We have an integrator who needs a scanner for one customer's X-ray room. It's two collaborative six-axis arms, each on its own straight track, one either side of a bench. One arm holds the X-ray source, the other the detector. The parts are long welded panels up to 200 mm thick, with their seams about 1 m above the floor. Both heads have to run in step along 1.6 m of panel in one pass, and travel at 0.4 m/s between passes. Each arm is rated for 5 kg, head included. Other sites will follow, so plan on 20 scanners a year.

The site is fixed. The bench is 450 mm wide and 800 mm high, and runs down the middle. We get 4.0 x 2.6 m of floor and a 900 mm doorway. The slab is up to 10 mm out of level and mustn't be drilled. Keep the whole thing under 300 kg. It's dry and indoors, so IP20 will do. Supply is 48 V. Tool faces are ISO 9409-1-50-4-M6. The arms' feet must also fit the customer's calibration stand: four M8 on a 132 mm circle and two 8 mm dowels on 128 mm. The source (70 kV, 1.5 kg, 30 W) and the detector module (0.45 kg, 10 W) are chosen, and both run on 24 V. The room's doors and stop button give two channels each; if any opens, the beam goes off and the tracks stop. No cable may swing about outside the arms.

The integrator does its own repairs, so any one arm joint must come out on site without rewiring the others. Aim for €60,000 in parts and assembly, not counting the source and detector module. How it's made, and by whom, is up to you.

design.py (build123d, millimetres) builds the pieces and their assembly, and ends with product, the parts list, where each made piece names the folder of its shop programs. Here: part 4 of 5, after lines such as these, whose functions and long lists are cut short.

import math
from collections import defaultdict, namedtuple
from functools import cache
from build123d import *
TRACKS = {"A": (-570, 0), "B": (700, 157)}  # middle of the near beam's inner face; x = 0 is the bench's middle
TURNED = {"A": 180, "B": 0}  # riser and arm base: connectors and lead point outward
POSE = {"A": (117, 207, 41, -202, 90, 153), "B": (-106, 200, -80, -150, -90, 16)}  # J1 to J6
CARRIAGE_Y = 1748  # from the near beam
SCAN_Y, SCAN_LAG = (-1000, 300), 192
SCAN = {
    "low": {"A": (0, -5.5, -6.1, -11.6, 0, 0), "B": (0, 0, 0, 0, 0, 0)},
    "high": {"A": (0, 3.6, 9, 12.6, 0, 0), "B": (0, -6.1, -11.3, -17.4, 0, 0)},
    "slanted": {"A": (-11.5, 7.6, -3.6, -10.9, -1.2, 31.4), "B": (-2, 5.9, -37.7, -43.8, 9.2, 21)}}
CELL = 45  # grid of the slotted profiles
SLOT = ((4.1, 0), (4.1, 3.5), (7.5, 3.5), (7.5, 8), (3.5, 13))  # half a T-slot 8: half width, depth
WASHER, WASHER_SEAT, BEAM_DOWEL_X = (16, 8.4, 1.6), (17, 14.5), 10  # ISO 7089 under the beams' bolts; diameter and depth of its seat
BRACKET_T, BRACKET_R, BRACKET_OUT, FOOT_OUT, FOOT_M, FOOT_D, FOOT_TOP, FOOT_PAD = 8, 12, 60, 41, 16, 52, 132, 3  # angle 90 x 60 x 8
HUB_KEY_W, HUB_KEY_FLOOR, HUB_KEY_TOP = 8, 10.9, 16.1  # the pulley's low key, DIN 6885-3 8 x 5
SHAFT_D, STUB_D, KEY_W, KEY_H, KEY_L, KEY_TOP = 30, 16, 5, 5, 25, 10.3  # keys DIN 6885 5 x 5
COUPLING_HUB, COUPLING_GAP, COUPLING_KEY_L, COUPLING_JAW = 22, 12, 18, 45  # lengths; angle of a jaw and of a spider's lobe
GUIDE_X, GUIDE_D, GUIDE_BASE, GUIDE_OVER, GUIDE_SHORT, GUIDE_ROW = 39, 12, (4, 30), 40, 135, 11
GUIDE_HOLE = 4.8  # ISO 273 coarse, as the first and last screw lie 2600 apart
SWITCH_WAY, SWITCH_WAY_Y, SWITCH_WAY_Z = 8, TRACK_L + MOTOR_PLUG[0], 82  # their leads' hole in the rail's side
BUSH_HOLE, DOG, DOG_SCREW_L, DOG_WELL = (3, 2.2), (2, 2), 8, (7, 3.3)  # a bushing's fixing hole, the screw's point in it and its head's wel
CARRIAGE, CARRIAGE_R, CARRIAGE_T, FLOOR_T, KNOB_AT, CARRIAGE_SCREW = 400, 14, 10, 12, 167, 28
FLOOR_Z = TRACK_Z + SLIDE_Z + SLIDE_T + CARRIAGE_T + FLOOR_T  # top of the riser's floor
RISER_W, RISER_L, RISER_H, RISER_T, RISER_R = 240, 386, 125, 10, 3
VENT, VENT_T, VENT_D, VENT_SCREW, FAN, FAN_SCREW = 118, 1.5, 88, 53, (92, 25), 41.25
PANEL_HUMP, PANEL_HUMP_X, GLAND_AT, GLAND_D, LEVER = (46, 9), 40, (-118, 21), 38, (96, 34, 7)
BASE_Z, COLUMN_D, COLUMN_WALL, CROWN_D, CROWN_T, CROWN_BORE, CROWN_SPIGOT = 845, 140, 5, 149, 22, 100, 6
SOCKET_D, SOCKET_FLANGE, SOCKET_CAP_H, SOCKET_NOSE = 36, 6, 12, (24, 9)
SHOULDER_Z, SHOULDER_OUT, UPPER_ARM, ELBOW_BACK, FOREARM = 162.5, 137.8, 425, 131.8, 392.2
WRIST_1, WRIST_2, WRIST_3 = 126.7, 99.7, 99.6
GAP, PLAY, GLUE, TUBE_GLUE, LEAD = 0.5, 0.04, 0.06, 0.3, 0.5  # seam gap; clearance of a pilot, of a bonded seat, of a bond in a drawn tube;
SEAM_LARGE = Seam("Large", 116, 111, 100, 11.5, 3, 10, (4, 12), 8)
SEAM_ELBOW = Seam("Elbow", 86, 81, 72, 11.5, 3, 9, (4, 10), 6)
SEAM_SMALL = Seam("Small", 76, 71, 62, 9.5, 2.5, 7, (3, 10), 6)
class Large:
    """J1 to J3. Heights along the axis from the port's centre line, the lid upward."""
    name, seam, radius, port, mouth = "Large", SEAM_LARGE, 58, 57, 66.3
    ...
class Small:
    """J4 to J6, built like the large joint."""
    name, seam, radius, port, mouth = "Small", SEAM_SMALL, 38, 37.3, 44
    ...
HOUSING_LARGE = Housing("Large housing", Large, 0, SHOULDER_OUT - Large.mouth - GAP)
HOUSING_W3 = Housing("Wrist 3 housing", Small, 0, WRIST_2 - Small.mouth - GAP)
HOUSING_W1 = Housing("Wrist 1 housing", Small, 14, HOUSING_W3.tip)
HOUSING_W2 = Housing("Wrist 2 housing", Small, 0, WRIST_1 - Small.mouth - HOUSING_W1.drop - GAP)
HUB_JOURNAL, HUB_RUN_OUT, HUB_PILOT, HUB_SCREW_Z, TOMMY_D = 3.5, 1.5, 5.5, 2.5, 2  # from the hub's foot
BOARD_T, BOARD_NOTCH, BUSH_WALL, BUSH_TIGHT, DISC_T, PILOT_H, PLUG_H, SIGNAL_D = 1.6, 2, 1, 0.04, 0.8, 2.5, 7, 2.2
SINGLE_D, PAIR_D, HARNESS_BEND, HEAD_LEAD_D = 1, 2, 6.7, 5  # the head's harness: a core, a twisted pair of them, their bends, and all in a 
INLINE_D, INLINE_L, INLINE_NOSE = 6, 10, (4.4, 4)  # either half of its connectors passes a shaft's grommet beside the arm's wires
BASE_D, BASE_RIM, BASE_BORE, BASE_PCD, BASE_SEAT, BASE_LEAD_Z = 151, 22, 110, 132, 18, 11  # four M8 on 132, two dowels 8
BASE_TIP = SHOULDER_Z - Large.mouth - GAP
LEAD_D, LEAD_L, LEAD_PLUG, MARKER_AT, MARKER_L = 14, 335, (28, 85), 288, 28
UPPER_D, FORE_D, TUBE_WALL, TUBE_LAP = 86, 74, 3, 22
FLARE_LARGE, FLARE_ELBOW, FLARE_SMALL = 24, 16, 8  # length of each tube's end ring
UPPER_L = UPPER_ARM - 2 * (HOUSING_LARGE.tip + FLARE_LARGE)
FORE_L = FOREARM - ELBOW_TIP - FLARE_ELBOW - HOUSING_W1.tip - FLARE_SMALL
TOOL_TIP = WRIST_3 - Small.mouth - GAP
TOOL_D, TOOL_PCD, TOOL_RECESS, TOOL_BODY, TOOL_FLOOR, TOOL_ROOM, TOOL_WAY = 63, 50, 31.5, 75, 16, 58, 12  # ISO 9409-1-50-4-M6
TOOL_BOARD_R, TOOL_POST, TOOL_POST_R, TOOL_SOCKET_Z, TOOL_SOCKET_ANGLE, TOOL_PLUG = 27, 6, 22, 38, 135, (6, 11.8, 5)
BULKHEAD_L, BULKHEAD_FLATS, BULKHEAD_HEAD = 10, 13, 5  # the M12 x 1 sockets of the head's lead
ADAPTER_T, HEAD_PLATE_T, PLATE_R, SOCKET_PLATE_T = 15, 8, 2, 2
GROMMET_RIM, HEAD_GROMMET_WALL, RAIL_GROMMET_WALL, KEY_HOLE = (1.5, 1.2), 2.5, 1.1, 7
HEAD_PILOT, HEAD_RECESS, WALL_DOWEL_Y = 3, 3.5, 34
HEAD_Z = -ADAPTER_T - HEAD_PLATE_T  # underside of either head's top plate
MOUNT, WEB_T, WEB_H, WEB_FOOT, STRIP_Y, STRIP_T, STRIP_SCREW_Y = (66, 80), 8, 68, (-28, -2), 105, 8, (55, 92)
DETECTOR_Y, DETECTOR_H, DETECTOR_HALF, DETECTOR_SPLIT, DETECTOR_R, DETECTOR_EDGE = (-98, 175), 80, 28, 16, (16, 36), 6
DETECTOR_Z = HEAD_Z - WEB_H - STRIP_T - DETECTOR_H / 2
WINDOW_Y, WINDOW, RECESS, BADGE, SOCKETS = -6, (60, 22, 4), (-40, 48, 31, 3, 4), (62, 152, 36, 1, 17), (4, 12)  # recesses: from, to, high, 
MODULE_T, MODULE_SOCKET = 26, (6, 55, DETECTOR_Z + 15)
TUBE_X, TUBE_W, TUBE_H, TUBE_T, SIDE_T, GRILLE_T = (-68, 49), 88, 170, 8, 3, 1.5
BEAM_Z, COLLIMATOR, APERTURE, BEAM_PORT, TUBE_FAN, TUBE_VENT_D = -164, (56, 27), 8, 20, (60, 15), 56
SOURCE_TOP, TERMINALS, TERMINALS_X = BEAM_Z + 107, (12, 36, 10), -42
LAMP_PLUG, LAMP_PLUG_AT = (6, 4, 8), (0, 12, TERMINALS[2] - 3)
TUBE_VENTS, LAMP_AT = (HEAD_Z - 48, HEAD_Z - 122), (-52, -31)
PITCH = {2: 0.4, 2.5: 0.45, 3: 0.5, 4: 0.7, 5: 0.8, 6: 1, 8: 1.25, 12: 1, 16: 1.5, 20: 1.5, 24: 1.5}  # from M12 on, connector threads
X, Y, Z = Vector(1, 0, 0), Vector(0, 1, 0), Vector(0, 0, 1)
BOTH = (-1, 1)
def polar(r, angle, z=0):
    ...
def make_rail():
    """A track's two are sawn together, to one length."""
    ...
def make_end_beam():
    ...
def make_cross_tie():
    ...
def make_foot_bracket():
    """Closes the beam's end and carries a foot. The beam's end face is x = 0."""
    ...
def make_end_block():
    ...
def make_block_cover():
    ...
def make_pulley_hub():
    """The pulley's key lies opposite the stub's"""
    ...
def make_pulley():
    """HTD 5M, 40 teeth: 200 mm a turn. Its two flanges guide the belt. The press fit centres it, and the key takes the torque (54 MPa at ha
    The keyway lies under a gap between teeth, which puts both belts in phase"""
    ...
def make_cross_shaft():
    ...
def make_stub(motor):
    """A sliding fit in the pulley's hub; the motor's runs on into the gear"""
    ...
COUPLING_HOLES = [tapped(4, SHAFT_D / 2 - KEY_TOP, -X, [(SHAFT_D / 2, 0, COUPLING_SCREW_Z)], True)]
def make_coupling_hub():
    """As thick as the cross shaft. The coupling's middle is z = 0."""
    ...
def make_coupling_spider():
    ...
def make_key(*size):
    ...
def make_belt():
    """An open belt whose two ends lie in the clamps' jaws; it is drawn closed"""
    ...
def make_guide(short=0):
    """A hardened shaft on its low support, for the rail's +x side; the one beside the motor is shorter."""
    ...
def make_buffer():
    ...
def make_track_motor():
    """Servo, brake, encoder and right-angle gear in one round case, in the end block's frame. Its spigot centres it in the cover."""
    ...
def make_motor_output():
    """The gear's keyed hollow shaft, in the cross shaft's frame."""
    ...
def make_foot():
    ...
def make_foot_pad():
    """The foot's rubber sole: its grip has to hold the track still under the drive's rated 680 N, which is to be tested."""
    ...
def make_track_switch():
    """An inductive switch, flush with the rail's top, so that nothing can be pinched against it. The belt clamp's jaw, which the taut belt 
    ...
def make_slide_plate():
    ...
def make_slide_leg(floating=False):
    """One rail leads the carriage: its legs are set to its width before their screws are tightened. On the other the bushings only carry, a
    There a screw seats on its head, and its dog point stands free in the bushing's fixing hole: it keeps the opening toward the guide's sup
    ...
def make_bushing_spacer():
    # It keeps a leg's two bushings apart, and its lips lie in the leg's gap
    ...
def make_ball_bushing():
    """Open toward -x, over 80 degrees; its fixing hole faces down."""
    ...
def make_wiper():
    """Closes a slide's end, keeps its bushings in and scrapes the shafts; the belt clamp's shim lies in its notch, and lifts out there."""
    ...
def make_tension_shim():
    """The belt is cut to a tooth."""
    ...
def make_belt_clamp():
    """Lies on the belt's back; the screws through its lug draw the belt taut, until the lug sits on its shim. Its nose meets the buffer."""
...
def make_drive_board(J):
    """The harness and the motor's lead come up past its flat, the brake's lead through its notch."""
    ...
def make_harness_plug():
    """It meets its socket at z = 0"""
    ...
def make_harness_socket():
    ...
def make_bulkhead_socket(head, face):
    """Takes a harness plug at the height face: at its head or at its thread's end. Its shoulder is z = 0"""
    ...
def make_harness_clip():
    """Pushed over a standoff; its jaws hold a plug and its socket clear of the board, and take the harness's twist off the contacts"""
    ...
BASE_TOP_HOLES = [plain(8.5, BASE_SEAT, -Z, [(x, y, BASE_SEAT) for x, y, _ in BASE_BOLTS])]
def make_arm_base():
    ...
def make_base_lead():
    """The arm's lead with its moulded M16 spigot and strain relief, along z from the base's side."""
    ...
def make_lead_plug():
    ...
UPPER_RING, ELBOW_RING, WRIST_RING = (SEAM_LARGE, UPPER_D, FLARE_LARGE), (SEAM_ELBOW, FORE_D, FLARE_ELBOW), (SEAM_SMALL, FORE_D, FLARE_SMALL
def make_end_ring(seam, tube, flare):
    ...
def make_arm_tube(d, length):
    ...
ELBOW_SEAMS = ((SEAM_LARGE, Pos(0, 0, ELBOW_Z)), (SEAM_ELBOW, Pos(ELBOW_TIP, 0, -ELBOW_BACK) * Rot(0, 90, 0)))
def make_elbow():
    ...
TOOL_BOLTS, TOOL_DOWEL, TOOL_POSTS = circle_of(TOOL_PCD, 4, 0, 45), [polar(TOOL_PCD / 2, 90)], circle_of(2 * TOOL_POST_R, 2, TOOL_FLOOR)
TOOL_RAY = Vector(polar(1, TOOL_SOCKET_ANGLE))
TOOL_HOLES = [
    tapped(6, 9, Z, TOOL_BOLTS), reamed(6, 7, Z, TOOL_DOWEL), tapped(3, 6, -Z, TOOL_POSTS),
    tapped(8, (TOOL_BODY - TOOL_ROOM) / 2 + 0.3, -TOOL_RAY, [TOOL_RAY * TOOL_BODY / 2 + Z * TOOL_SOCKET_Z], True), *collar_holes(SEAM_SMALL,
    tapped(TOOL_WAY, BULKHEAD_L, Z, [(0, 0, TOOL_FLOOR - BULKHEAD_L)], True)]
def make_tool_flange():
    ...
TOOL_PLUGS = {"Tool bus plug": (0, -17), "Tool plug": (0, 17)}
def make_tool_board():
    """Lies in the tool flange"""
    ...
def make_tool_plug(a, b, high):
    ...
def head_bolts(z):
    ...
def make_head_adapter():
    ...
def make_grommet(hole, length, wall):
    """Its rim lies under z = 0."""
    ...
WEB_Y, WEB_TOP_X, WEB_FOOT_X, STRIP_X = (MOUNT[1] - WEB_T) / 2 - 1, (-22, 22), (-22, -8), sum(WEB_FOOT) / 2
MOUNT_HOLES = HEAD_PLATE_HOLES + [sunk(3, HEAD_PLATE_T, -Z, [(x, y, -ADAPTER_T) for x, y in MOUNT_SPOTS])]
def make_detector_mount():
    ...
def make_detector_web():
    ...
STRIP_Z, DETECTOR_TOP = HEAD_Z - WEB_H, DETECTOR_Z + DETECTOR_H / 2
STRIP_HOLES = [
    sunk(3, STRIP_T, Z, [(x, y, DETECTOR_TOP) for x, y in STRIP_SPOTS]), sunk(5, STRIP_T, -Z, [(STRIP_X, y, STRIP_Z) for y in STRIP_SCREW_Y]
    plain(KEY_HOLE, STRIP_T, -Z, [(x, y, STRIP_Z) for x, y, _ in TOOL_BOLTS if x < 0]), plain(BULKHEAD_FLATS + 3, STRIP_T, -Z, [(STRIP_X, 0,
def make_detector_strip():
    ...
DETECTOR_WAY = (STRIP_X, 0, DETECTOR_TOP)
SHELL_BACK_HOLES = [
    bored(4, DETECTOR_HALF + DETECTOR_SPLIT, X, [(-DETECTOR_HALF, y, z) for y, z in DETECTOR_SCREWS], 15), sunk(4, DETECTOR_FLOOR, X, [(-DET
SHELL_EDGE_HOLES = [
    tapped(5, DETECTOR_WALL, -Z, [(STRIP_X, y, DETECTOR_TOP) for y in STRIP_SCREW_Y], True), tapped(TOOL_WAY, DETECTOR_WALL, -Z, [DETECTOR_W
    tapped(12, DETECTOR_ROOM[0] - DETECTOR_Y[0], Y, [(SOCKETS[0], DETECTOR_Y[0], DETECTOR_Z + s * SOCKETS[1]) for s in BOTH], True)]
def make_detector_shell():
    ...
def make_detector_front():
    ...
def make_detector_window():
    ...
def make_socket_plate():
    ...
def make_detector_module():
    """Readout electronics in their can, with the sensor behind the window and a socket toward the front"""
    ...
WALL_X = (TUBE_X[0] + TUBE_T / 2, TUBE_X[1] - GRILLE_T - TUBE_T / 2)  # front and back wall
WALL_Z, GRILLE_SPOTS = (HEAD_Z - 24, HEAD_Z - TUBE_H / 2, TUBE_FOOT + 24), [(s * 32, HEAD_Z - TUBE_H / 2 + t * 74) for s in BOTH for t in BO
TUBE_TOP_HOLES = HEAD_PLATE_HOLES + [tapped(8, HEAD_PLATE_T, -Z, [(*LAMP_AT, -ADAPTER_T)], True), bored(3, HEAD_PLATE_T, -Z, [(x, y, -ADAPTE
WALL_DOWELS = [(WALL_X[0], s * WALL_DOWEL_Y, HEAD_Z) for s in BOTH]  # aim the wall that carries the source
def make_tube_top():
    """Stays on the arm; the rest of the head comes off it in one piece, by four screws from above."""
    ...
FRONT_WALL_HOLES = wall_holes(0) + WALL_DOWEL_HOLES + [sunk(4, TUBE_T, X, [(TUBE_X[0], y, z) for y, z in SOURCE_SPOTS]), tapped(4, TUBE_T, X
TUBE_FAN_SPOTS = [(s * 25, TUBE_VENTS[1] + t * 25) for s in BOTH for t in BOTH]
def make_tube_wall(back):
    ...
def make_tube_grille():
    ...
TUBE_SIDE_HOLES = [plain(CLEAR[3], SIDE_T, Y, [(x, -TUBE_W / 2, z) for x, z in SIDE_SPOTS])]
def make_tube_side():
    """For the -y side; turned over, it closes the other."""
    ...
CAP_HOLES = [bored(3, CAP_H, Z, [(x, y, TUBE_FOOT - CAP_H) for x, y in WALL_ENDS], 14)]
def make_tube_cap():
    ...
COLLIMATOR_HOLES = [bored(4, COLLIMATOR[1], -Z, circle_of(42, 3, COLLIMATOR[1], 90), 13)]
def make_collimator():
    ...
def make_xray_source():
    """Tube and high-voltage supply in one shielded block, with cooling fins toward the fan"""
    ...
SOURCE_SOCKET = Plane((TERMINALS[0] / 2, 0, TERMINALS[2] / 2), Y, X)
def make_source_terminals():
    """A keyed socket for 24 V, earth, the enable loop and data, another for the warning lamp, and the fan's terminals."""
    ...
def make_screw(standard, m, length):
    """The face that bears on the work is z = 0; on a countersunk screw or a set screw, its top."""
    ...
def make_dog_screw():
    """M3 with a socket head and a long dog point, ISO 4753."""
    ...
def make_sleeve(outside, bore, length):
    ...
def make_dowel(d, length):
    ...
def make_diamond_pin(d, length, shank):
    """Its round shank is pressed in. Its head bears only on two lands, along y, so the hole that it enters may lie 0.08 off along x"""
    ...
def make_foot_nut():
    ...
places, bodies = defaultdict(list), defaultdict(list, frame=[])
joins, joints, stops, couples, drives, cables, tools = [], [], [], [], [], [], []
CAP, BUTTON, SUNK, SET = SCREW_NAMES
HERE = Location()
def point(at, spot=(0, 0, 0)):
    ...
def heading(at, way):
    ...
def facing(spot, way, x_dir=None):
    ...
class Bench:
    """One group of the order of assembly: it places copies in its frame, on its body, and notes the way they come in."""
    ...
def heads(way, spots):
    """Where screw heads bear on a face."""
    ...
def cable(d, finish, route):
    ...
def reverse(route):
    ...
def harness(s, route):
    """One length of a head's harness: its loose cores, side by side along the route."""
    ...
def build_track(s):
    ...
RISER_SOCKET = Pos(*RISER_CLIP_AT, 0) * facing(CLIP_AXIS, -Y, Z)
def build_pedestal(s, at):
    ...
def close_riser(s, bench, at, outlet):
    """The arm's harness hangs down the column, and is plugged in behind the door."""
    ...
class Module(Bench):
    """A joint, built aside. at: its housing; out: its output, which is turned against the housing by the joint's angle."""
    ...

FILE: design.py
def close_seam(bench, seam, at, body, seat, seat_body=None):
    """Radial screws, then the slide ring over their heads, then the flat ring, stretched over both on to its seat."""
    at = bench.at.inverse() * at
    bench.screw(SUNK, *seam.screw, collar_holes(seam, HERE), at, body)
    bench.wind(f"{seam.name} slide ring", at, "wound", body)
    joins.append([bench.wind(f"{seam.name} flat ring", at, "opened", seat_body or body), seat, "press"])  # it holds by its stretch


def build_tube(name, at, body, tube, length, ends):
    """A tube along z, with a ring bonded into each end; the first ring's shoulder is z = 0.
    It cures in a jig whose two collars hold the rings in line against its ends, and clock them by pins in their seam holes."""
    link = Bench(name, at, body)
    (near, near_flare), (far, far_flare) = ends
    pipe = link.put(tube, Pos(0, 0, near_flare))
    far_at = Pos(0, 0, near_flare + length + far_flare) * Rot(180, 0, 0)
    return link, [link.put(piece, place, way, 30, join=(pipe, "glue")) for piece, place, way in ((near, HERE, -Z), (far, far_at, Z))]


FLANGE_SOCKET = facing((0, 0, TOOL_FLOOR - BULKHEAD_L), -Z, X)


def build_arm(s, bench, foot):
    q = POSE[s]
    carriage, shoulder, upper, fore, wrist_1, wrist_2, tool = (f"{name} {s}" for name in ("carriage", "shoulder", "upper arm", "forearm", "wrist 1", "wrist 2", "tool"))
    turn, sideways = [Rot(0, 0, angle) for angle in q], Rot(0, 90, 0)
    out1 = foot * Pos(0, 0, SHOULDER_Z)
    at1 = out1 * turn[0]
    out2 = at1 * Pos(SHOULDER_OUT, 0, 0) * sideways
    at2 = out2 * turn[1]
    at3 = at2 * Pos(UPPER_ARM, 0, 0) * Rot(0, 0, 180)
    out3 = at3 * turn[2]
    at4 = out3 * Pos(FOREARM, 0, -ELBOW_BACK) * Rot(0, 180, 0)
    at5 = at4 * turn[3] * Pos(0, 0, -WRIST_1) * sideways.inverse()
    at6 = at5 * turn[4] * Pos(0, 0, -WRIST_2) * sideways.inverse()
    face = at6 * turn[5] * Pos(0, 0, -WRIST_3)
    j1, j2, j3, j4, j5, j6 = modules = [Module(s, k + 1, *row) for k, row in enumerate((
        (HOUSING_LARGE, at1, out1, shoulder, carriage), (HOUSING_LARGE, at2, out2, upper, shoulder), (HOUSING_LARGE, at3, out3, upper, fore),
        (HOUSING_W1, at4, at4 * turn[3], fore, wrist_1), (HOUSING_W2, at5, at5 * turn[4], wrist_1, wrist_2), (HOUSING_W3, at6, at6 * turn[5], wrist_2, tool)))]
    ports = [module.top * port_place(module.housing) for module in modules]

    def along(at, way):
        return Vector(heading(at, way))

    base = Bench(f"base {s}", foot, carriage)
    base.put("Arm base")
    lead = facing((BASE_D / 2, 0, BASE_LEAD_Z), X)
    base.step([base.place("Base lead", lead), base.place("Lead plug", lead * Pos(0, 0, LEAD_L)), base.place("Marker sleeve", lead * Pos(0, 0, MARKER_AT))], X, 25)
    bench.pin_pair("8x16", [Vector(spot) - Z * 8 for spot in BASE_DOWELS], Z, f"Column flange-{len(places['Column flange'])}", foot, carriage)
    bench.take(base, Z)
    bench.screw(CAP, 8, 30, BASE_TOP_HOLES, foot, carriage, 50)
    bench.take(j1, Z)
    close_seam(bench, SEAM_LARGE, foot * Pos(0, 0, BASE_TIP), carriage, j1.case, shoulder)
    bench.take(j2, along(at1, X))
    close_seam(bench, SEAM_LARGE, ports[0], shoulder, j2.case, upper)
    link, rings = build_tube(upper, ports[1], upper, "Upper arm tube", UPPER_L, [("Upper arm ring", FLARE_LARGE)] * 2)
    bench.take(link, along(at2, X))
    close_seam(bench, SEAM_LARGE, ports[1], upper, rings[0])
    bench.take(j3, along(at2, X))
    close_seam(bench, SEAM_LARGE, ports[2], upper, rings[1])
    bench.put("Elbow", out3, along(out3, -Z), body=fore)
    close_seam(bench, SEAM_LARGE, out3 * ELBOW_SEAMS[0][1], fore, j3.case, upper)
    link, rings = build_tube(fore, out3 * ELBOW_SEAMS[1][1], fore, "Forearm tube", FORE_L, [("Forearm elbow ring", FLARE_ELBOW), ("Forearm wrist ring", FLARE_SMALL)])
    bench.take(link, along(out3, X))
    close_seam(bench, SEAM_ELBOW, link.at, fore, rings[0])
    bench.take(j4, along(out3, X))
    close_seam(bench, SEAM_SMALL, ports[3], fore, rings[1])
    for before, module, port in ((j4, j5, ports[4]), (j5, j6, ports[5])):
        bench.take(module, along(before.at, -Z))
        close_seam(bench, SEAM_SMALL, port, module.body, before.case, before.body)

    end = Bench(f"tool flange {s}", face, tool)
    flange = end.put("Tool flange")
    outlet = end.put("Flange socket", Pos(0, 0, TOOL_FLOOR), Z, 55)
    end.put_all(f"Standoff M3x{TOOL_POST}", [Pos(spot) for spot in TOOL_POSTS], Z, 50)
    electronics = Bench(f"tool board {s}", face * Pos(0, 0, TOOL_FLOOR + TOOL_POST), tool)
    board = electronics.put("Tool board")
    for piece, spot in TOOL_PLUGS.items():
        electronics.put(piece, Pos(*spot, BOARD_T), Z, join=(board, "solder"))
    end.take(electronics, Z, 40)
    end.screw(BUTTON, 3, 6, heads(-Z, [(x, y, z + TOOL_POST + BOARD_T) for x, y, z in TOOL_POSTS]), well=35)
    end.put("Tool socket", facing(TOOL_HOLES[3].spots[0], TOOL_RAY), TOOL_RAY)
    bench.take(end, along(face, -Z))
    close_seam(bench, SEAM_SMALL, face * Pos(0, 0, TOOL_TIP), tool, j6.case, wrist_2)
    for module in modules:
        module.close(bench)
    # The rated 5 kg include the head, with their centre up to 60 from the flange; at the tube head's 122 the wrist bears 3.8 kg.
    # With them, stretched out level, J2 carries 107 N m, which leaves 40 % for speeding up.
    tools.append({"on": flange, "at": point(face), "payload_kg": 5})

    plug_z = TOOL_FLOOR + TOOL_POST + BOARD_T
    for k, finish in ((-1, "red rubber"), (0, "white rubber"), (1, "black rubber")):  # +48 V; bus pair and run line; 0 V
        size, x, y = Large.wire_d if k else SIGNAL_D, Large.lanes[0], k * ((Large.wire_d + SIGNAL_D) / 2 + 0.1)
        cable(size, finish, j1.down_the_shaft(y) + [(carriage, foot, (x, y, BASE_LEAD_Z + 40), -Z), (carriage, foot, (40, y, BASE_LEAD_Z), X), (carriage, foot, (BASE_D / 2 - 19, y, BASE_LEAD_Z), X)])
        cable(size, finish, j1.out_of_the_port(y) + reverse(j2.down_the_shaft(y)))
        cable(size, finish, j2.out_of_the_port(y) + reverse(j3.out_of_the_port(-y)))
        size, y = Small.wire_d if k else SIGNAL_D, k * ((Small.wire_d + SIGNAL_D) / 2 + 0.1)
        bend = [(fore, out3, (x, y, 45 - ELBOW_BACK), -Z), (fore, out3, (45, y, x - ELBOW_BACK), X)]
        cable(size, finish, j3.down_the_shaft(y) + bend + reverse(j4.out_of_the_port(y)))
        cable(size, finish, j4.down_the_shaft(y) + reverse(j5.out_of_the_port(y)))
        cable(size, finish, j5.down_the_shaft(y) + reverse(j6.out_of_the_port(y)))
        cable(size, finish, j6.down_the_shaft(y, 90) + [(tool, face, (-y, TOOL_PLUGS["Tool bus plug"][1], plug_z + PLUG_H), -Z)])
    cable(1.6, "grey rubber", [(tool, face, (-3, TOOL_PLUGS["Tool plug"][1], plug_z + TOOL_PLUG[2]), Z), (tool, face, TOOL_RAY * (TOOL_BODY / 2 - 9) + Z * TOOL_SOCKET_Z, TOOL_RAY)])

    x, riser = Large.lanes[1], foot * Pos(0, 0, FLOOR_Z - BASE_Z)
    column = [(carriage, riser * RISER_SOCKET, spot, way) for spot, way in (((0, 0, INLINE_L), Z), ((22, 0, INLINE_L + 22), X))]
    column += [(carriage, riser, (35, -80, 85), (-1, 2, 1)), (carriage, riser, (x, -12, RISER_H + 15), Z), (carriage, foot, (x, -12, 45), Z)]
    bend = [(fore, out3, (x, 0, 45 - ELBOW_BACK), -Z), (fore, out3, (45, 0, x - ELBOW_BACK), X)]
    harness(s, column + j1.shaft_to_clip())
    harness(s, j1.clip_to_port() + j2.shaft_to_clip())
    harness(s, j2.clip_to_port(True) + reverse(j3.clip_to_port(True)))
    harness(s, reverse(j3.shaft_to_clip()) + bend + reverse(j4.clip_to_port(True)))
    harness(s, j5.clip_to_port() + j4.shaft_to_clip())
    harness(s, j6.clip_to_port() + j5.shaft_to_clip())
    harness(s, [(tool, face, (0, 0, TOOL_FLOOR + BULKHEAD_HEAD), Z)] + j6.shaft_to_clip(90))
    bench.plug(outlet, face * FLANGE_SOCKET, 20, tool)
    return face, flange, [(tool, face * FLANGE_SOCKET, (0, 0, INLINE_L), Z), (tool, face, (0, 0, HEAD_Z), -Z)]


# ------------------------------------------------------------------ heads
def fit_adapter(bench, face, body, flange, bracket):
    """The head's lead is plugged into the flange first; its other plug passes through the adapter and the plate's grommet."""
    bench.put("Diamond pin 6x28", face * facing(Vector(TOOL_DOWEL[0]) + Z * 6, -Z, Y), -Z, 30, body=body, join=(flange, "press"))
    bench.put("Head adapter", face, -Z, body=body)
    bench.take(bracket, -Z)
    bench.screw(CAP, 6, 30, heads(Z, head_bolts(HEAD_Z)), face, body)


def build_detector(bench, face, flange, lead):
    body = "tool A"
    bracket = Bench("detector bracket", face, body)
    plate = bracket.put("Detector mount")
    bracket.put("Head grommet", Pos(0, 0, HEAD_Z), -Z, join=(plate, "press"))
    bracket.put_all("Detector web", [Pos(0, t * WEB_Y, 0) for t in BOTH], -Z)
    bracket.screw(SUNK, 3, 16, MOUNT_HOLES[-1:])
    bracket.put("Detector strip", way=-Z)
    bracket.screw(SUNK, 3, 16, STRIP_HOLES[:1])
    fit_adapter(bench, face, body, flange, bracket)
    head = Bench("detector", face, body)
    head.put("Detector shell")
    inlet = head.put("Detector inlet", Pos(DETECTOR_WAY), Z)
    module = head.put("Detector module", way=X, travel=50)
    head.screw(SUNK, 4, 12, SHELL_BACK_HOLES[1:])
    inner, outer = facing(MODULE_SOCKET, -Y, X), Pos(STRIP_X, 0, STRIP_Z)
    head.plug(module, inner)
    head.put("Socket plate", facing((-4, DETECTOR_Y[0], DETECTOR_Z), -Y, X), -Y)
    head.put_all("Detector socket", [facing(Vector(spot) - Y * SOCKET_PLATE_T, -Y) for spot in SHELL_EDGE_HOLES[2].spots], -Y, 25)
    front = head.put("Detector front", way=X)
    head.screw(CAP, 4, 35, SHELL_BACK_HOLES[:1])
    head.put("Detector window", facing((DETECTOR_HALF - RECESS[3], WINDOW_Y, DETECTOR_Z), X, Y), X, join=(front, "glue"))
    bench.take(head, -Z)
    bench.screw(SUNK, 5, 16, STRIP_HOLES[1:2], face, body)
    bench.plug(inlet, face * outer, body=body)
    cable(HEAD_LEAD_D, "grey rubber", lead + [(body, face * outer, (0, 0, INLINE_L), -Z)])
    back, out = Vector(DETECTOR_WAY) - Z * BULKHEAD_L, Vector(polar(1, 30))
    tail = [(back, -Z), (back + (out - Z) * HARNESS_BEND, out), ((MODULE_SOCKET[0], 22, back.Z - 9), Y - Z * 0.3)]
    harness("A", [(body, face, spot, way) for spot, way in tail] + [(body, face * inner, (0, 0, INLINE_L), -Z)])
    for t in BOTH:
        cable(2.6, "blue rubber", [(body, face, (SOCKETS[0], DETECTOR_Y[0] + 17, DETECTOR_Z + t * SOCKETS[1]), Y), (body, face, (-3, -55, DETECTOR_Z + t * SOCKETS[1]), Y)])


def build_tube_head(bench, face, flange, lead):
    """The head is tested on the bench and offered up to its top plate with one side open; both plugs go in from there."""
    body = "tool B"
    lid = Bench("tube top", face, body)
    plate = lid.put("Tube top")
    lid.put("Head grommet", Pos(0, 0, HEAD_Z), -Z, join=(plate, "press"))
    lid.put("Warning lamp", Pos(*LAMP_AT, -ADAPTER_T), Z)
    fit_adapter(bench, face, body, flange, lid)
    head = Bench("tube head", face, body)
    wall = head.put("Tube front wall")
    head.pin_pair("3x8", [Vector(spot) - Z * 4 for spot in WALL_DOWELS], Z, wall)
    block = Pos(TERMINALS_X, 0, SOURCE_TOP)
    source = [head.place("X-ray source"), head.place("Source terminal block", block)]
    head.step(source, X)
    head.screw(SUNK, 4, 16, FRONT_WALL_HOLES[-2:-1])
    port = facing((TUBE_X[0], 0, BEAM_Z), -X, -Y)
    head.put("Collimator", port, -X)
    head.screw(CAP, 4, 20, COLLIMATOR_HOLES, port)
    back = Bench("tube back", face, body)
    back.put("Tube back wall")
    inner = WALL_X[1] - TUBE_T / 2
    back.put("Tube fan", facing((inner, 0, TUBE_VENTS[1]), -X, Y), -X)
    back.screw(CAP, 4, 20, heads(X, [(inner - TUBE_FAN[1], y, z) for y, z in TUBE_FAN_SPOTS]))
    head.put("Tube side", way=-Y)
    head.take(back, Y)
    head.screw(BUTTON, 3, 10, TUBE_SIDE_HOLES)
    head.put("Tube grille", Pos(TUBE_X[1] - GRILLE_T, 0, 0), X)
    head.screw(BUTTON, 6, 8, heads(-X, [(TUBE_X[1], y, z) for y, z in GRILLE_SPOTS]))
    head.put("Tube cap", way=-Z)
    head.screw(CAP, 3, 25, CAP_HOLES)
    bench.take(head, -Z, 30)
    bench.screw(CAP, 3, 12, TUBE_TOP_HOLES[-1:], face, body)
    bench.plug(source[1], face * block * SOURCE_SOCKET.location, body=body)
    bench.put("Lamp plug", face * block * Pos(LAMP_PLUG_AT), Z, 8, body, (source[1], "press"))
    side = face * Pos(0, 0, HEAD_Z - TUBE_H / 2) * Rot(180, 0, 0) * Pos(0, 0, TUBE_H / 2 - HEAD_Z)
    bench.put("Tube side", side, Vector(heading(face, Y)), body=body)
    bench.screw(BUTTON, 3, 10, TUBE_SIDE_HOLES, side, body)
    top, bend, level = SOURCE_TOP + TERMINALS[2], 4 * HEAD_LEAD_D, SOURCE_TOP + TERMINALS[2] / 2
    cable(HEAD_LEAD_D, "grey rubber", lead + [(body, face, (0, 0, level + bend), -Z), (body, face, (-bend, 0, level), -X), (body, face * block * SOURCE_SOCKET.location, (0, 0, INLINE_L), -Z)])
    for y, finish in ((-8, "red rubber"), (-13, "black rubber")):
        route = [((TERMINALS_X + 2, y, top), Z), ((TERMINALS_X + 12, y, top + 10), X), ((12, y, top + 10), X), ((32, y, top - 10), -Z), ((32, y, TUBE_VENTS[1] + TUBE_FAN[0] / 2), -Z)]
        cable(1.6, finish, [(body, face, spot, way) for spot, way in route])
    y, top = LAMP_PLUG_AT[1], SOURCE_TOP + LAMP_PLUG_AT[2] + LAMP_PLUG[2]
    for x, finish in ((-1, "#e07818 rubber"), (1, "black rubber")):
        route = [((x + TERMINALS_X, y, top), Z), ((x + TERMINALS_X - 2, y - 8, top + 8), -Y - X * 0.3), ((x + LAMP_AT[0] + 1, LAMP_AT[1] + 12, HEAD_Z - 14), -Y - X * 0.2), ((x + LAMP_AT[0], LAMP_AT[1], HEAD_Z - 2), Z)]
        cable(1.2, finish, [(body, face, spot, way) for spot, way in route])


def build_scanner():
    floor = Bench("scanner", HERE, "frame")
    for s, build_head in (("A", build_detector), ("B", build_tube_head)):
        carriage, middle = f"carriage {s}", Pos(TRACKS[s][0], TRACKS[s][1] + CARRIAGE_Y, FLOOR_Z) * Rot(0, 0, TURNED[s])
        floor.take(build_track(s), Z if floor.steps else None)
        deck = Bench(f"deck {s}", middle, carriage)
        plate = deck.put("Carriage plate")
        joins.extend([dowel, plate, "press"] for dowel in deck.put_all("Dowel 8x16", [Pos(x, y, z - CARRIAGE_T) for x, y, z in RISER_DOWELS], Z))
        floor.take(deck, Z)
        floor.screw(BUTTON, 8, 20, CARRIAGE_HOLES[:1], middle, carriage)
        pedestal, outlet = build_pedestal(s, middle)
        floor.take(pedestal, Z)
        floor.put_all("Knob", [middle * Pos(x, y, 0) for x, y in KNOBS], Z, 25, carriage)
        build_head(floor, *build_arm(s, floor, middle * Pos(0, 0, BASE_Z - FLOOR_Z)))
        close_riser(s, floor, middle, outlet)
    return floor.steps


def scanning(line, y):
    """Where all fourteen axes stand on one line of a scan."""
    return {"track A": y, "track B": y - SCAN_LAG, **{f"J{k + 1} {s}": angle for s in TRACKS for k, angle in enumerate(SCAN[line][s])}}


AL, PROFILE, CAST, STEEL, STAINLESS = "aluminium 6061-T6", "aluminium 6063-T6", "aluminium A356", "steel C45", "stainless steel 304"
BRIGHT, GREY, RAIL_GREY, DARK, RED, BLUE = "aluminium", "#c4c2c6 paint", "#9a999e paint", "#5c5d62 paint", "#c8080c paint", "#7cbcf6 paint"


def made(name, material, finish=BRIGHT):
    return {"folder": name.lower().replace(" ", "_"), "material": material, "finish": finish}


def bought(name, material, finish, grams, *own, **more):
    return {"bought": name, "material": material, "finish": finish, "grams": grams, **({"threads": list(own)} if own else {}), **more}


def thread(male, d, start, end, pitch=None):
    return {"male": male, "d": d, "pitch": pitch or PITCH[d], "from": list(start), "to": list(end)}


def threads(*tables):
    return [thread(False, h.d, spot, Vector(spot) + h.way * h.depth) for table in tables for h in table if h.kind == "tap" for spot in h.spots]


def stud(d, length, pitch=None):
    return thread(True, d, (0, 0, 0), (0, 0, -length), pitch)


def standoff(length):
    return bought(f"hexagon standoff M3x{length}, male and female", "brass", "nickel", 0.12 * length + 0.3, stud(3, 5), thread(False, 3, (0, 0, length), (0, 0, max(length - 7, 1))))


def diamond_pin(d, length):
    return bought(f"hardened diamond locating pin {d} x {length}, shank m6, head {d - PLAY:g}", "steel", "steel", round(0.005 * d * d * length, 1))


def reducer(J, part, *own):
    return bought(f"hollow strain wave reducer, size {J.gear}, 101:1, with crossed roller bearing", "steel", "steel", J.grams[part], *own)


def motor(J, part, finish):
    return bought(f"frameless brushless motor {J.stator_d}, 48 V, {J.motor_kt} N m/A, {J.motor_torque} N m rated, {J.amps} A peak", "steel", finish, J.grams[part])


def disc_spring(J):
    name = "disc spring {} x {} x {}, {} high when free, {} N at {}".format(*spring_size(J), J.spring_t, J.spring_free, J.spring_force, J.spring_fitted)
    return bought(name, "spring steel", "blackened steel", J.grams["spring"], flexible=True)


def grommet(hole):
    return bought(f"push-in grommet for a {hole} hole", "rubber", "black rubber", 1)


def solenoid(J, grams):
    return bought(f"pull solenoid 48 V, {J.pull_watts} W to pull in, return spring {J.pin_force} N, hardened pin {J.pin_d}, stroke {J.stroke}", "steel", "steel", grams)


def harness_plug(J):
    return bought("keyed round plug and socket {}, 2 poles of {} A ({} A peak) and 3 of 3 A".format(J.plug_d, *J.plug_amps), "plastic", "white plastic", J.plug_d / 4)


def connector(kind, grams, *own):
    return bought(f"keyed latching {kind}, 5 poles of 2 A and a data pair", "plastic", "grey plastic", grams, *own)


def shaft_seal(J):
    return bought("radial shaft seal {} x {} x {}, NBR".format(J.hollow[0], *J.seal), "rubber", "black rubber", J.seal[0] / 13)


def shaft_bush(J):
    return bought(f"flanged polymer bush {J.hollow[0]} x {J.hollow[0] + 2 * BUSH_WALL} x {J.bush[1]}", "plastic", "grey plastic", J.hollow[0] / 30)


def hub_thread(J, male):
    start = hub_z(J) + (HUB_JOURNAL + HUB_RUN_OUT if male else HUB_PILOT)
    return {"threads": [thread(male, J.end_d, (0, 0, start), (0, 0, hub_z(J) + J.hub_h), J.hub_pitch)]}


XRAY_SOURCE = "shielded X-ray tube with high-voltage supply, 70 kV, 24 V 30 W, interlock input and single-pair Ethernet control"
SAFETY_RELAY = "safety relay 24 V 6 A, two input channels with cross-fault test, force-guided contacts, one output at once and one after 0.1 s"
HEAVY_CONNECTOR = "heavy-duty connector 16B, bulkhead housing with insert and locking lever, 16 A"
TRACK_MOTOR = "servo gearmotor 48 V 400 W, right-angle gearbox 20:1, with brake, encoder, and driver with two-channel safe torque off"
COUPLING = "jaw coupling 30 x 56, steel hubs with keyed bores 16 H7, spider 64 Shore D, 16 N m rated, 32 N m peak, 1.1 degrees"
ARM_LEAD = "moulded arm lead 48 V 30 A (60 A peak), earth, bus and run line, with M16 spigot and keyed plug"
FOOT = "levelling foot M16 x 100, base 52, with non-slip rubber pad"

if __name__ == "__main__":
    order = build_scanner()
    assembly = Compound(children=[
        *[at * make_rail() for at in places["Rail"]],  # Rail
        *[at * make_end_beam() for at in places["End beam"]],  # End beam
        *[at * make_cross_tie() for at in places["Cross tie"]],  # Cross tie
        *[at * make_foot_bracket() for at in places["Foot bracket"]],  # Foot bracket
        *[at * make_foot() for at in places["Levelling foot"]],  # Levelling foot
        *[at * make_foot_pad() for at in places["Foot pad"]],  # Foot pad
        *[at * make_foot_nut() for at in places["Foot nut"]],  # Foot nut

        *[at * make_sleeve(*WASHER) for at in places["Washer"]],  # Washer
        *[at * make_guide() for at in places["Guide"]],  # Guide
        *[at * make_guide(GUIDE_SHORT) for at in places["Short guide"]],  # Short guide
        *[at * make_end_block() for at in places["End block"]],  # End block
        *[at * make_block_cover() for at in places["Block cover"]],  # Block cover
        *[at * make_pulley() for at in places["Pulley"]],  # Pulley
        *[at * make_pulley_hub() for at in places["Pulley hub"]],  # Pulley hub
        *[at * make_key(KEY_L, HUB_KEY_W, HUB_KEY_FLOOR) for at in places["Pulley key"]],  # Pulley key
        *[at * make_cross_shaft() for at in places["Cross shaft"]],  # Cross shaft
        *[at * make_coupling_hub() for at in places["Coupling hub"]],  # Coupling hub
        *[at * make_coupling_spider() for at in places["Coupling spider"]],  # Coupling spider
        *[at * make_key(COUPLING_KEY_L) for at in places["Coupling key"]],  # Coupling key
        *[at * make_stub(False) for at in places["Pulley stub"]],  # Pulley stub
        *[at * make_stub(True) for at in places["Motor stub"]],  # Motor stub
        *[at * make_key() for at in places["Key"]],  # Key
        *[at * make_belt() for at in places["Belt"]],  # Belt
        *[at * make_buffer() for at in places["Buffer"]],  # Buffer
        *[at * make_track_motor() for at in places["Track motor"]],  # Track motor
        *[at * make_motor_output() for at in places["Track motor output"]],  # Track motor output
        *[at * make_track_switch() for at in places["Track switch"]],  # Track switch
        *[at * make_grommet(SWITCH_WAY, CELL / 2 - SLOT[2][0], RAIL_GROMMET_WALL) for at in places["Rail grommet"]],  # Rail grommet
        *[at * make_slide_plate() for at in places["Slide plate"]],  # Slide plate
        *[at * make_slide_leg() for at in places["Slide leg"]],  # Slide leg
        *[at * make_slide_leg(True) for at in places["Floating leg"]],  # Floating leg
        *[at * make_bushing_spacer() for at in places["Bushing spacer"]],  # Bushing spacer
        *[at * make_ball_bushing() for at in places["Ball bushing"]],  # Ball bushing
        *[at * make_dog_screw() for at in places["Dog screw"]],  # Dog screw
        *[at * make_wiper() for at in places["Wiper"]],  # Wiper
        *[at * make_tension_shim() for at in places["Tension shim"]],  # Tension shim
        *[at * make_belt_clamp() for at in places["Belt clamp"]],  # Belt clamp
        *[at * make_belt_clamp() for at in places["Far belt clamp"]],  # Far belt clamp
        *[at * make_clamp_jaw() for at in places["Clamp jaw"]],  # Clamp jaw
        *[at * make_carriage_plate() for at in places["Carriage plate"]],  # Carriage plate
        *[at * make_riser_floor() for at in places["Riser floor"]],  # Riser floor
        *[at * make_riser_side() for at in places["Riser side"]],  # Riser side
        *[at * make_riser_side(True) for at in places["Riser connector side"]],  # Riser connector side
        *[at * make_riser_end() for at in places["Riser end"]],  # Riser end
        *[at * make_riser_end(True) for at in places["Riser door"]],  # Riser door
        *[at * make_vent_grille() for at in places["Vent grille"]],  # Vent grille
        *[at * make_fan(*FAN, FAN_SCREW) for at in places["Riser fan"]],  # Riser fan
        *[at * make_heavy_connector() for at in places["Heavy connector"]],  # Heavy connector
        *[at * make_locking_lever() for at in places["Locking lever"]],  # Locking lever
        *[at * make_connector_hood() for at in places["Connector hood"]],  # Connector hood
        *[at * make_data_panel() for at in places["Data panel"]],  # Data panel
        *[at * make_socket(20, GLAND_D, 5, RISER_T) for at in places["Membrane gland"]],  # Membrane gland
        *[at * make_safety_relay() for at in places["Safety relay"]],  # Safety relay
        *[at * make_knob() for at in places["Knob"]],  # Knob
        *[at * make_top_plate() for at in places["Top plate"]],  # Top plate
        *[at * make_column() for at in places["Column"]],  # Column
        *[at * make_gusset() for at in places["Gusset"]],  # Gusset
        *[at * make_column_flange() for at in places["Column flange"]],  # Column flange
        *[at * make_handle() for at in places["Handle"]],  # Handle
        *[at * make_head_socket() for at in places["Head socket"]],  # Head socket
        *[at * make_socket_cap() for at in places["Socket cap"]],  # Socket cap
        *[at * make_dome(16, 20, 1.5, 6) for at in places["Blanking plug"]],  # Blanking plug
        *[at * make_arm_base() for at in places["Arm base"]],  # Arm base
        *[at * make_base_lead() for at in places["Base lead"]],  # Base lead
        *[at * make_lead_plug() for at in places["Lead plug"]],  # Lead plug
        *[at * make_sleeve(LEAD_D + 1.5, LEAD_D, MARKER_L) for at in places["Marker sleeve"]],  # Marker sleeve
        *[at * make_harness_clip() for at in places["Harness clip"]],  # Harness clip
        *[at * make_harness_socket() for at in places["Harness socket"]],  # Harness socket
        *[at * make_harness_plug() for at in places["Harness plug"]],  # Harness plug
        *[at * make_housing(HOUSING_LARGE) for at in places["Large housing"]],  # Large housing
        *[at * make_housing(HOUSING_W1) for at in places["Wrist 1 housing"]],  # Wrist 1 housing
        *[at * make_housing(HOUSING_W2) for at in places["Wrist 2 housing"]],  # Wrist 2 housing
        *[at * make_housing(HOUSING_W3) for at in places["Wrist 3 housing"]],  # Wrist 3 housing
        *[at * make_elbow() for at in places["Elbow"]],  # Elbow
        *[at * make_arm_tube(UPPER_D, UPPER_L) for at in places["Upper arm tube"]],  # Upper arm tube
        *[at * make_end_ring(*UPPER_RING) for at in places["Upper arm ring"]],  # Upper arm ring
        *[at * make_arm_tube(FORE_D, FORE_L) for at in places["Forearm tube"]],  # Forearm tube
        *[at * make_end_ring(*ELBOW_RING) for at in places["Forearm elbow ring"]],  # Forearm elbow ring
        *[at * make_end_ring(*WRIST_RING) for at in places["Forearm wrist ring"]],  # Forearm wrist ring
        *[at * make_slide_ring(SEAM_LARGE) for at in places["Large slide ring"]],  # Large slide ring
        *[at * make_flat_ring(SEAM_LARGE) for at in places["Large flat ring"]],  # Large flat ring
        *[at * make_slide_ring(SEAM_ELBOW) for at in places["Elbow slide ring"]],  # Elbow slide ring
        *[at * make_flat_ring(SEAM_ELBOW) for at in places["Elbow flat ring"]],  # Elbow flat ring
        *[at * make_slide_ring(SEAM_SMALL) for at in places["Small slide ring"]],  # Small slide ring
        *[at * make_flat_ring(SEAM_SMALL) for at in places["Small flat ring"]],  # Small flat ring
        *[at * make_bearing_ring(Large, False) for at in places["Bearing 6805 inner"]],  # Bearing 6805 inner
        *[at * make_bearing_ring(Large, True) for at in places["Bearing 6805 outer"]],  # Bearing 6805 outer
        *[at * make_bearing_ring(Small, False) for at in places["Bearing 6803 inner"]],  # Bearing 6803 inner
        *[at * make_bearing_ring(Small, True) for at in places["Bearing 6803 outer"]],  # Bearing 6803 outer
        *[at * make_tool_flange() for at in places["Tool flange"]],  # Tool flange
        *[at * make_tool_board() for at in places["Tool board"]],  # Tool board
        *[at * make_tool_plug(*TOOL_PLUG) for at in places["Tool plug"]],  # Tool plug
        *[at * make_tool_plug(Small.plug_d, Small.plug_d, PLUG_H) for at in places["Tool bus plug"]],  # Tool bus plug
        *[at * make_socket(8, 11, 6, 9) for at in places["Tool socket"]],  # Tool socket
        *[at * make_bulkhead_socket(BULKHEAD_HEAD, -BULKHEAD_L) for at in places["Flange socket"]],  # Flange socket
        *[at * make_head_adapter() for at in places["Head adapter"]],  # Head adapter
        *[at * make_grommet(TOOL_WAY, HEAD_PLATE_T - HEAD_RECESS, HEAD_GROMMET_WALL) for at in places["Head grommet"]],  # Head grommet
        *[at * make_bulkhead_socket(STRIP_T, STRIP_T) for at in places["Detector inlet"]],  # Detector inlet
        *[at * make_detector_mount() for at in places["Detector mount"]],  # Detector mount
        *[at * make_detector_web() for at in places["Detector web"]],  # Detector web
        *[at * make_detector_strip() for at in places["Detector strip"]],  # Detector strip
        *[at * make_detector_shell() for at in places["Detector shell"]],  # Detector shell
        *[at * make_detector_front() for at in places["Detector front"]],  # Detector front
        *[at * make_detector_window() for at in places["Detector window"]],  # Detector window
        *[at * make_socket_plate() for at in places["Socket plate"]],  # Socket plate
        *[at * make_socket(12, 18, 10, 19) for at in places["Detector socket"]],  # Detector socket
        *[at * make_detector_module() for at in places["Detector module"]],  # Detector module
        *[at * make_tube_top() for at in places["Tube top"]],  # Tube top
        *[at * make_tube_wall(False) for at in places["Tube front wall"]],  # Tube front wall
        *[at * make_tube_wall(True) for at in places["Tube back wall"]],  # Tube back wall
        *[at * make_tube_side() for at in places["Tube side"]],  # Tube side
        *[at * make_tube_grille() for at in places["Tube grille"]],  # Tube grille
        *[at * make_tube_cap() for at in places["Tube cap"]],  # Tube cap
        *[at * make_collimator() for at in places["Collimator"]],  # Collimator
        *[at * make_fan(*TUBE_FAN, 25) for at in places["Tube fan"]],  # Tube fan
        *[at * make_xray_source() for at in places["X-ray source"]],  # X-ray source
        *[at * make_source_terminals() for at in places["Source terminal block"]],  # Source terminal block
        *[at * make_dome(8, 10, 3, 10) for at in places["Warning lamp"]],  # Warning lamp
        *[at * make_tool_plug(*LAMP_PLUG) for at in places["Lamp plug"]],  # Lamp plug
        *[at * make_stator(Large) for at in places["Large stator"]],  # Large stator
        *[at * make_rotor(Large) for at in places["Large rotor"]],  # Large rotor
        *[at * make_motor_shaft(Large) for at in places["Large motor shaft"]],  # Large motor shaft
        *[at * make_end_shield(Large) for at in places["Large end shield"]],  # Large end shield
        *[at * make_reducer_case(Large) for at in places["Large reducer case"]],  # Large reducer case
        *[at * make_reducer_output(Large) for at in places["Large reducer output"]],  # Large reducer output
        *[at * make_wave_generator(Large) for at in places["Large wave generator"]],  # Large wave generator
        *[at * make_output_flange(Large) for at in places["Large output flange"]],  # Large output flange
        *[at * make_hollow_shaft(Large) for at in places["Large hollow shaft"]],  # Large hollow shaft
        *[at * make_shaft_seal(Large) for at in places["Large shaft seal"]],  # Large shaft seal
        *[at * make_shaft_bush(Large) for at in places["Large shaft bush"]],  # Large shaft bush
        *[at * make_friction_ring(Large) for at in places["Large friction ring"]],  # Large friction ring
        *[at * make_brake_star(Large) for at in places["Large brake star"]],  # Large brake star
        *[at * make_disc_spring(Large) for at in places["Large disc spring"]],  # Large disc spring
        *[at * make_grommet(Large.hollow[1], *Large.grommet) for at in places["Large shaft grommet"]],  # Large shaft grommet
        *[at * make_encoder_hub(Large) for at in places["Large encoder hub"]],  # Large encoder hub
        *[at * make_code_disc(Large) for at in places["Large code disc"]],  # Large code disc
        *[at * make_solenoid(Large) for at in places["Large solenoid"]],  # Large solenoid
        *[at * make_brake_pin(Large) for at in places["Large brake pin"]],  # Large brake pin
        *[at * make_drive_board(Large) for at in places["Large drive board"]],  # Large drive board
        *[at * make_board_part(Large, "shaft plug") for at in places["Large shaft plug"]],  # Large shaft plug
        *[at * make_board_part(Large, "port plug") for at in places["Large port plug"]],  # Large port plug
        *[at * make_board_part(Large, "wrist plug") for at in places["Large wrist plug"]],  # Large wrist plug
        *[at * make_board_part(Large, "motor plug") for at in places["Large motor plug"]],  # Large motor plug
        *[at * make_board_part(Large, "brake plug") for at in places["Large brake plug"]],  # Large brake plug
        *[at * make_board_part(Large, "optical reader") for at in places["Large optical reader"]],  # Large optical reader
        *[at * make_board_part(Large, "magnetic reader") for at in places["Large magnetic reader"]],  # Large magnetic reader
        *[at * make_cable_retainer(Large) for at in places["Large cable retainer"]],  # Large cable retainer
        *[at * make_magnet_ring(Large) for at in places["Large magnet ring"]],  # Large magnet ring
        *[at * make_lid_gasket(Large) for at in places["Large lid gasket"]],  # Large lid gasket
        *[at * make_lid(Large) for at in places["Large lid"]],  # Large lid
        *[at * make_stator(Small) for at in places["Small stator"]],  # Small stator
        *[at * make_rotor(Small) for at in places["Small rotor"]],  # Small rotor
        *[at * make_motor_shaft(Small) for at in places["Small motor shaft"]],  # Small motor shaft
        *[at * make_end_shield(Small) for at in places["Small end shield"]],  # Small end shield
        *[at * make_reducer_case(Small) for at in places["Small reducer case"]],  # Small reducer case
        *[at * make_reducer_output(Small) for at in places["Small reducer output"]],  # Small reducer output
        *[at * make_wave_generator(Small) for at in places["Small wave generator"]],  # Small wave generator
        *[at * make_output_flange(Small) for at in places["Small output flange"]],  # Small output flange
        *[at * make_hollow_shaft(Small) for at in places["Small hollow shaft"]],  # Small hollow shaft
        *[at * make_shaft_seal(Small) for at in places["Small shaft seal"]],  # Small shaft seal
        *[at * make_shaft_bush(Small) for at in places["Small shaft bush"]],  # Small shaft bush
        *[at * make_friction_ring(Small) for at in places["Small friction ring"]],  # Small friction ring
        *[at * make_brake_star(Small) for at in places["Small brake star"]],  # Small brake star
        *[at * make_disc_spring(Small) for at in places["Small disc spring"]],  # Small disc spring
        *[at * make_grommet(Small.hollow[1], *Small.grommet) for at in places["Small shaft grommet"]],  # Small shaft grommet
        *[at * make_encoder_hub(Small) for at in places["Small encoder hub"]],  # Small encoder hub
        *[at * make_code_disc(Small) for at in places["Small code disc"]],  # Small code disc
        *[at * make_solenoid(Small) for at in places["Small solenoid"]],  # Small solenoid
        *[at * make_brake_pin(Small) for at in places["Small brake pin"]],  # Small brake pin
        *[at * make_drive_board(Small) for at in places["Small drive board"]],  # Small drive board
        *[at * make_board_part(Small, "shaft plug") for at in places["Small shaft plug"]],  # Small shaft plug
        *[at * make_board_part(Small, "port plug") for at in places["Small port plug"]],  # Small port plug
        *[at * make_board_part(Small, "motor plug") for at in places["Small motor plug"]],  # Small motor plug
        *[at * make_board_part(Small, "brake plug") for at in places["Small brake plug"]],  # Small brake plug
        *[at * make_board_part(Small, "optical reader") for at in places["Small optical reader"]],  # Small optical reader
        *[at * make_board_part(Small, "magnetic reader") for at in places["Small magnetic reader"]],  # Small magnetic reader
        *[at * make_cable_retainer(Small) for at in places["Small cable retainer"]],  # Small cable retainer
        *[at * make_magnet_ring(Small) for at in places["Small magnet ring"]],  # Small magnet ring
        *[at * make_lid_gasket(Small) for at in places["Small lid gasket"]],  # Small lid gasket
        *[at * make_lid(Small) for at in places["Small lid"]],  # Small lid
        *[at * make_screw(BUTTON, 3, 6) for at in places["Button screw M3x6"]],  # Button screw M3x6
        *[at * make_screw(BUTTON, 3, 8) for at in places["Button screw M3x8"]],  # Button screw M3x8
        *[at * make_screw(BUTTON, 3, 10) for at in places["Button screw M3x10"]],  # Button screw M3x10
        *[at * make_screw(BUTTON, 4, 6) for at in places["Button screw M4x6"]],  # Button screw M4x6
        *[at * make_screw(BUTTON, 4, 10) for at in places["Button screw M4x10"]],  # Button screw M4x10
        *[at * make_screw(BUTTON, 4, 20) for at in places["Button screw M4x20"]],  # Button screw M4x20
        *[at * make_screw(BUTTON, 5, 25) for at in places["Button screw M5x25"]],  # Button screw M5x25
        *[at * make_screw(BUTTON, 6, 8) for at in places["Button screw M6x8"]],  # Button screw M6x8
        *[at * make_screw(BUTTON, 8, 20) for at in places["Button screw M8x20"]],  # Button screw M8x20
        *[at * make_screw(CAP, 2, 6) for at in places["Cap screw M2x6"]],  # Cap screw M2x6
        *[at * make_screw(CAP, 3, 8) for at in places["Cap screw M3x8"]],  # Cap screw M3x8
        *[at * make_screw(CAP, 3, 10) for at in places["Cap screw M3x10"]],  # Cap screw M3x10
        *[at * make_screw(CAP, 3, 12) for at in places["Cap screw M3x12"]],  # Cap screw M3x12
        *[at * make_screw(CAP, 3, 16) for at in places["Cap screw M3x16"]],  # Cap screw M3x16
        *[at * make_screw(CAP, 3, 25) for at in places["Cap screw M3x25"]],  # Cap screw M3x25
        *[at * make_screw(CAP, 4, 12) for at in places["Cap screw M4x12"]],  # Cap screw M4x12
        *[at * make_screw(CAP, 4, 16) for at in places["Cap screw M4x16"]],  # Cap screw M4x16
        *[at * make_screw(CAP, 4, 20) for at in places["Cap screw M4x20"]],  # Cap screw M4x20
        *[at * make_screw(CAP, 4, 30) for at in places["Cap screw M4x30"]],  # Cap screw M4x30
        *[at * make_screw(CAP, 4, 35) for at in places["Cap screw M4x35"]],  # Cap screw M4x35
        *[at * make_screw(CAP, 5, 16) for at in places["Cap screw M5x16"]],  # Cap screw M5x16
        *[at * make_screw(CAP, 6, 30) for at in places["Cap screw M6x30"]],  # Cap screw M6x30
        *[at * make_screw(CAP, 6, 40) for at in places["Cap screw M6x40"]],  # Cap screw M6x40
        *[at * make_screw(CAP, 8, 30) for at in places["Cap screw M8x30"]],  # Cap screw M8x30
        *[at * make_screw(CAP, 8, 90) for at in places["Cap screw M8x90"]],  # Cap screw M8x90
        *[at * make_screw(CAP, 8, 130) for at in places["Cap screw M8x130"]],  # Cap screw M8x130
        *[at * make_dowel(3, 8) for at in places["Dowel 3x8"]],  # Dowel 3x8
        *[at * make_dowel(6, 12) for at in places["Dowel 6x12"]],  # Dowel 6x12
        *[at * make_dowel(6, 16) for at in places["Dowel 6x16"]],  # Dowel 6x16
        *[at * make_dowel(8, 16) for at in places["Dowel 8x16"]],  # Dowel 8x16
        *[at * make_diamond_pin(3, 8, 4) for at in places["Diamond pin 3x8"]],  # Diamond pin 3x8
        *[at * make_diamond_pin(4, 10, 5) for at in places["Diamond pin 4x10"]],  # Diamond pin 4x10
        *[at * make_diamond_pin(6, 12, 6) for at in places["Diamond pin 6x12"]],  # Diamond pin 6x12
        *[at * make_diamond_pin(6, 28, 6) for at in places["Diamond pin 6x28"]],  # Diamond pin 6x28
        *[at * make_diamond_pin(8, 16, 8) for at in places["Diamond pin 8x16"]],  # Diamond pin 8x16
        *[at * make_screw(SET, 3, 3) for at in places["Set screw M3x3"]],  # Set screw M3x3
        *[at * make_screw(SET, 4, 5) for at in places["Set screw M4x5"]],  # Set screw M4x5
        *[at * make_screw(SET, 4, 8) for at in places["Set screw M4x8"]],  # Set screw M4x8
        *[at * make_standoff(6) for at in places["Standoff M3x6"]],  # Standoff M3x6
        *[at * make_standoff(10) for at in places["Standoff M3x10"]],  # Standoff M3x10
        *[at * make_standoff(12) for at in places["Standoff M3x12"]],  # Standoff M3x12
        *[at * make_standoff(16) for at in places["Standoff M3x16"]],  # Standoff M3x16
        *[at * make_standoff(18) for at in places["Standoff M3x18"]],  # Standoff M3x18
        *[at * make_standoff(24) for at in places["Standoff M3x24"]],  # Standoff M3x24
        *[at * make_screw(SUNK, 3, 10) for at in places["Sunk screw M3x10"]],  # Sunk screw M3x10
        *[at * make_screw(SUNK, 3, 16) for at in places["Sunk screw M3x16"]],  # Sunk screw M3x16
        *[at * make_screw(SUNK, 4, 10) for at in places["Sunk screw M4x10"]],  # Sunk screw M4x10
        *[at * make_screw(SUNK, 4, 12) for at in places["Sunk screw M4x12"]],  # Sunk screw M4x12
        *[at * make_screw(SUNK, 4, 16) for at in places["Sunk screw M4x16"]],  # Sunk screw M4x16
        *[at * make_screw(SUNK, 4, 20) for at in places["Sunk screw M4x20"]],  # Sunk screw M4x20
        *[at * make_screw(SUNK, 5, 16) for at in places["Sunk screw M5x16"]],  # Sunk screw M5x16
        *[at * make_screw(SUNK, 5, 20) for at in places["Sunk screw M5x20"]],  # Sunk screw M5x20
        *[at * make_screw(SUNK, 8, 25) for at in places["Sunk screw M8x25"]],  # Sunk screw M8x25
    ])
    pieces = {
        "Rail": made("Rail", PROFILE, RAIL_GREY),
        "End beam": made("End beam", PROFILE),
        "Cross tie": made("Cross tie", PROFILE),
        "Foot bracket": made("Foot bracket", "mild steel S235", DARK),
        "Levelling foot": bought(FOOT, "steel", "zinc steel", 260, thread(True, FOOT_M, (0, 0, 32), (0, 0, FOOT_TOP), 2)),
        "Foot pad": bought(FOOT, "rubber", "grey rubber", 7),
        "Foot nut": {"bought": "ISO4035 M16"},
        "Washer": {"bought": "ISO7089 M8"},
        "Guide": bought(f"hardened shaft 12 h6 on a low support rail with holes {GUIDE_HOLE}, 2930 long", "steel", "steel", 3900),
        "Short guide": bought(f"hardened shaft 12 h6 on a low support rail with holes {GUIDE_HOLE}, 2755 long", "steel", "steel", 3700),
        "End block": made("End block", AL),
        "Block cover": made("Block cover", AL),
        "Pulley": bought("flanged timing pulley HTD 40-5M-25, bore 28 H7 with keyway 8 under a tooth gap", "aluminium", "aluminium", 210),
        "Pulley hub": made("Pulley hub", STEEL, "steel"),
        "Pulley key": bought("parallel key DIN 6885-3 A 8x5x25", "steel", "steel", 7),
        "Cross shaft": made("Cross shaft", STEEL, "zinc steel"),
        "Coupling hub": bought(COUPLING, "steel", "zinc steel", 95, *threads(COUPLING_HOLES)),
        "Coupling spider": bought(COUPLING, "rubber", "#b9bcc0 rubber", 6),
        "Coupling key": bought("parallel key DIN 6885 A 5x5x18", "steel", "steel", 3),
        "Pulley stub": made("Pulley stub", STEEL, "zinc steel"),
        "Motor stub": made("Motor stub", STEEL, "zinc steel"),
        "Key": bought("parallel key DIN 6885 A 5x5x25", "steel", "steel", 4),
        "Belt": bought("toothed belt HTD 5M 25, polyurethane with reinforced steel cords, 3000 N", "rubber", "dark grey rubber", 620),
        "Buffer": bought("cellular polyurethane buffer 45 x 18 x 20 with M5 stud", "rubber", "black rubber", 14, stud(5, 7)),
        "Track motor": bought(TRACK_MOTOR, "aluminium", "#8f97a3 paint", 3900),
        "Track motor output": bought(TRACK_MOTOR, "steel", "steel", 150),
        "Track switch": bought("inductive proximity switch 24 V for slot 8, flush, range 2 on all metals", "plastic", "black plastic", 8),
        "Rail grommet": grommet(SWITCH_WAY),
        "Slide plate": made("Slide plate", PROFILE, "#3c3c40 paint"),
        "Slide leg": made("Slide leg", PROFILE),
        "Floating leg": made("Floating leg", PROFILE),
        "Bushing spacer": made("Bushing spacer", PROFILE),
        "Ball bushing": bought("open linear ball bushing 12 x 22 x 32, with fixing hole 3", "steel", "steel", 32),
        "Dog screw": bought("socket head screw M3x8 with long dog point", "steel", "blackened steel", 0.8, stud(3, DOG_SCREW_L - DOG[1])),
        "Wiper": made("Wiper", "acetal (POM)", "#c2c2c2 plastic"),
        "Tension shim": made("Tension shim", "mild steel S235", "zinc steel"),
        "Belt clamp": made("Belt clamp", AL, "#c9cbb0 paint"),
        "Far belt clamp": made("Belt clamp", AL, RAIL_GREY),
        "Clamp jaw": made("Clamp jaw", AL),
        "Carriage plate": made("Carriage plate", AL),
        "Riser floor": made("Riser floor", AL),
        "Riser side": made("Riser side", AL),
        "Riser connector side": made("Riser connector side", AL),
        "Riser end": made("Riser end", AL),
        "Riser door": made("Riser door", AL),
        "Vent grille": made("Vent grille", "aluminium 5052-H32", "#f1e4e8 paint"),
        "Riser fan": bought("fan 92 x 25, 24 V 2 W", "plastic", "black plastic", 95),
        "Heavy connector": bought(HEAVY_CONNECTOR, "aluminium", "#8fa5a6 paint", 200),
        "Locking lever": bought(HEAVY_CONNECTOR, "plastic", "black plastic", 20),
        "Connector hood": bought("heavy-duty connector 16B, hood with insert and gland, 16 A", "aluminium", "#8fa5a6 paint", 280),
        "Data panel": bought("panel with four Ethernet sockets, one of them single-pair", "plastic", "#62a9b6 plastic", 90),
        "Membrane gland": bought("membrane cable gland M20, closed", "plastic", "#9fa8ad plastic", 8, stud(20, RISER_T)),
        "Safety relay": bought(SAFETY_RELAY, "plastic", "yellow plastic", 280),
        "Knob": bought("star knob M8 x 20", "stainless steel", "stainless steel", 75, stud(8, 20)),
        "Top plate": made("Top plate", AL, RED),
        "Column": made("Column", AL, RED),
        "Gusset": made("Gusset", AL, RED),
        "Column flange": made("Column flange", AL, RED),
        "Handle": bought("bow handle 120, M5", "stainless steel", "chrome", 150, *threads(HANDLE_HOLES)),
        "Head socket": bought("circular Ethernet socket M20", "plastic", "black plastic", 30, stud(20, 10), thread(True, SOCKET_NOSE[0], (0, 0, SOCKET_FLANGE), (0, 0, SOCKET_FLANGE + SOCKET_NOSE[1]))),
        "Socket cap": bought("screw cap M24 for a circular socket", "plastic", "black plastic", 8, thread(False, SOCKET_NOSE[0], (0, 0, 0), (0, 0, SOCKET_NOSE[1] + GAP))),
        "Blanking plug": bought("blanking plug M16", "plastic", "#a8070a plastic", 2, stud(16, 6)),
        "Arm base": made("Arm base", AL, GREY),
        "Base lead": bought(ARM_LEAD, "plastic", "black plastic", 110, stud(16, 19)),
        "Lead plug": bought(ARM_LEAD, "brass", "nickel", 120),
        "Marker sleeve": bought(ARM_LEAD, "plastic", "white plastic", 1),
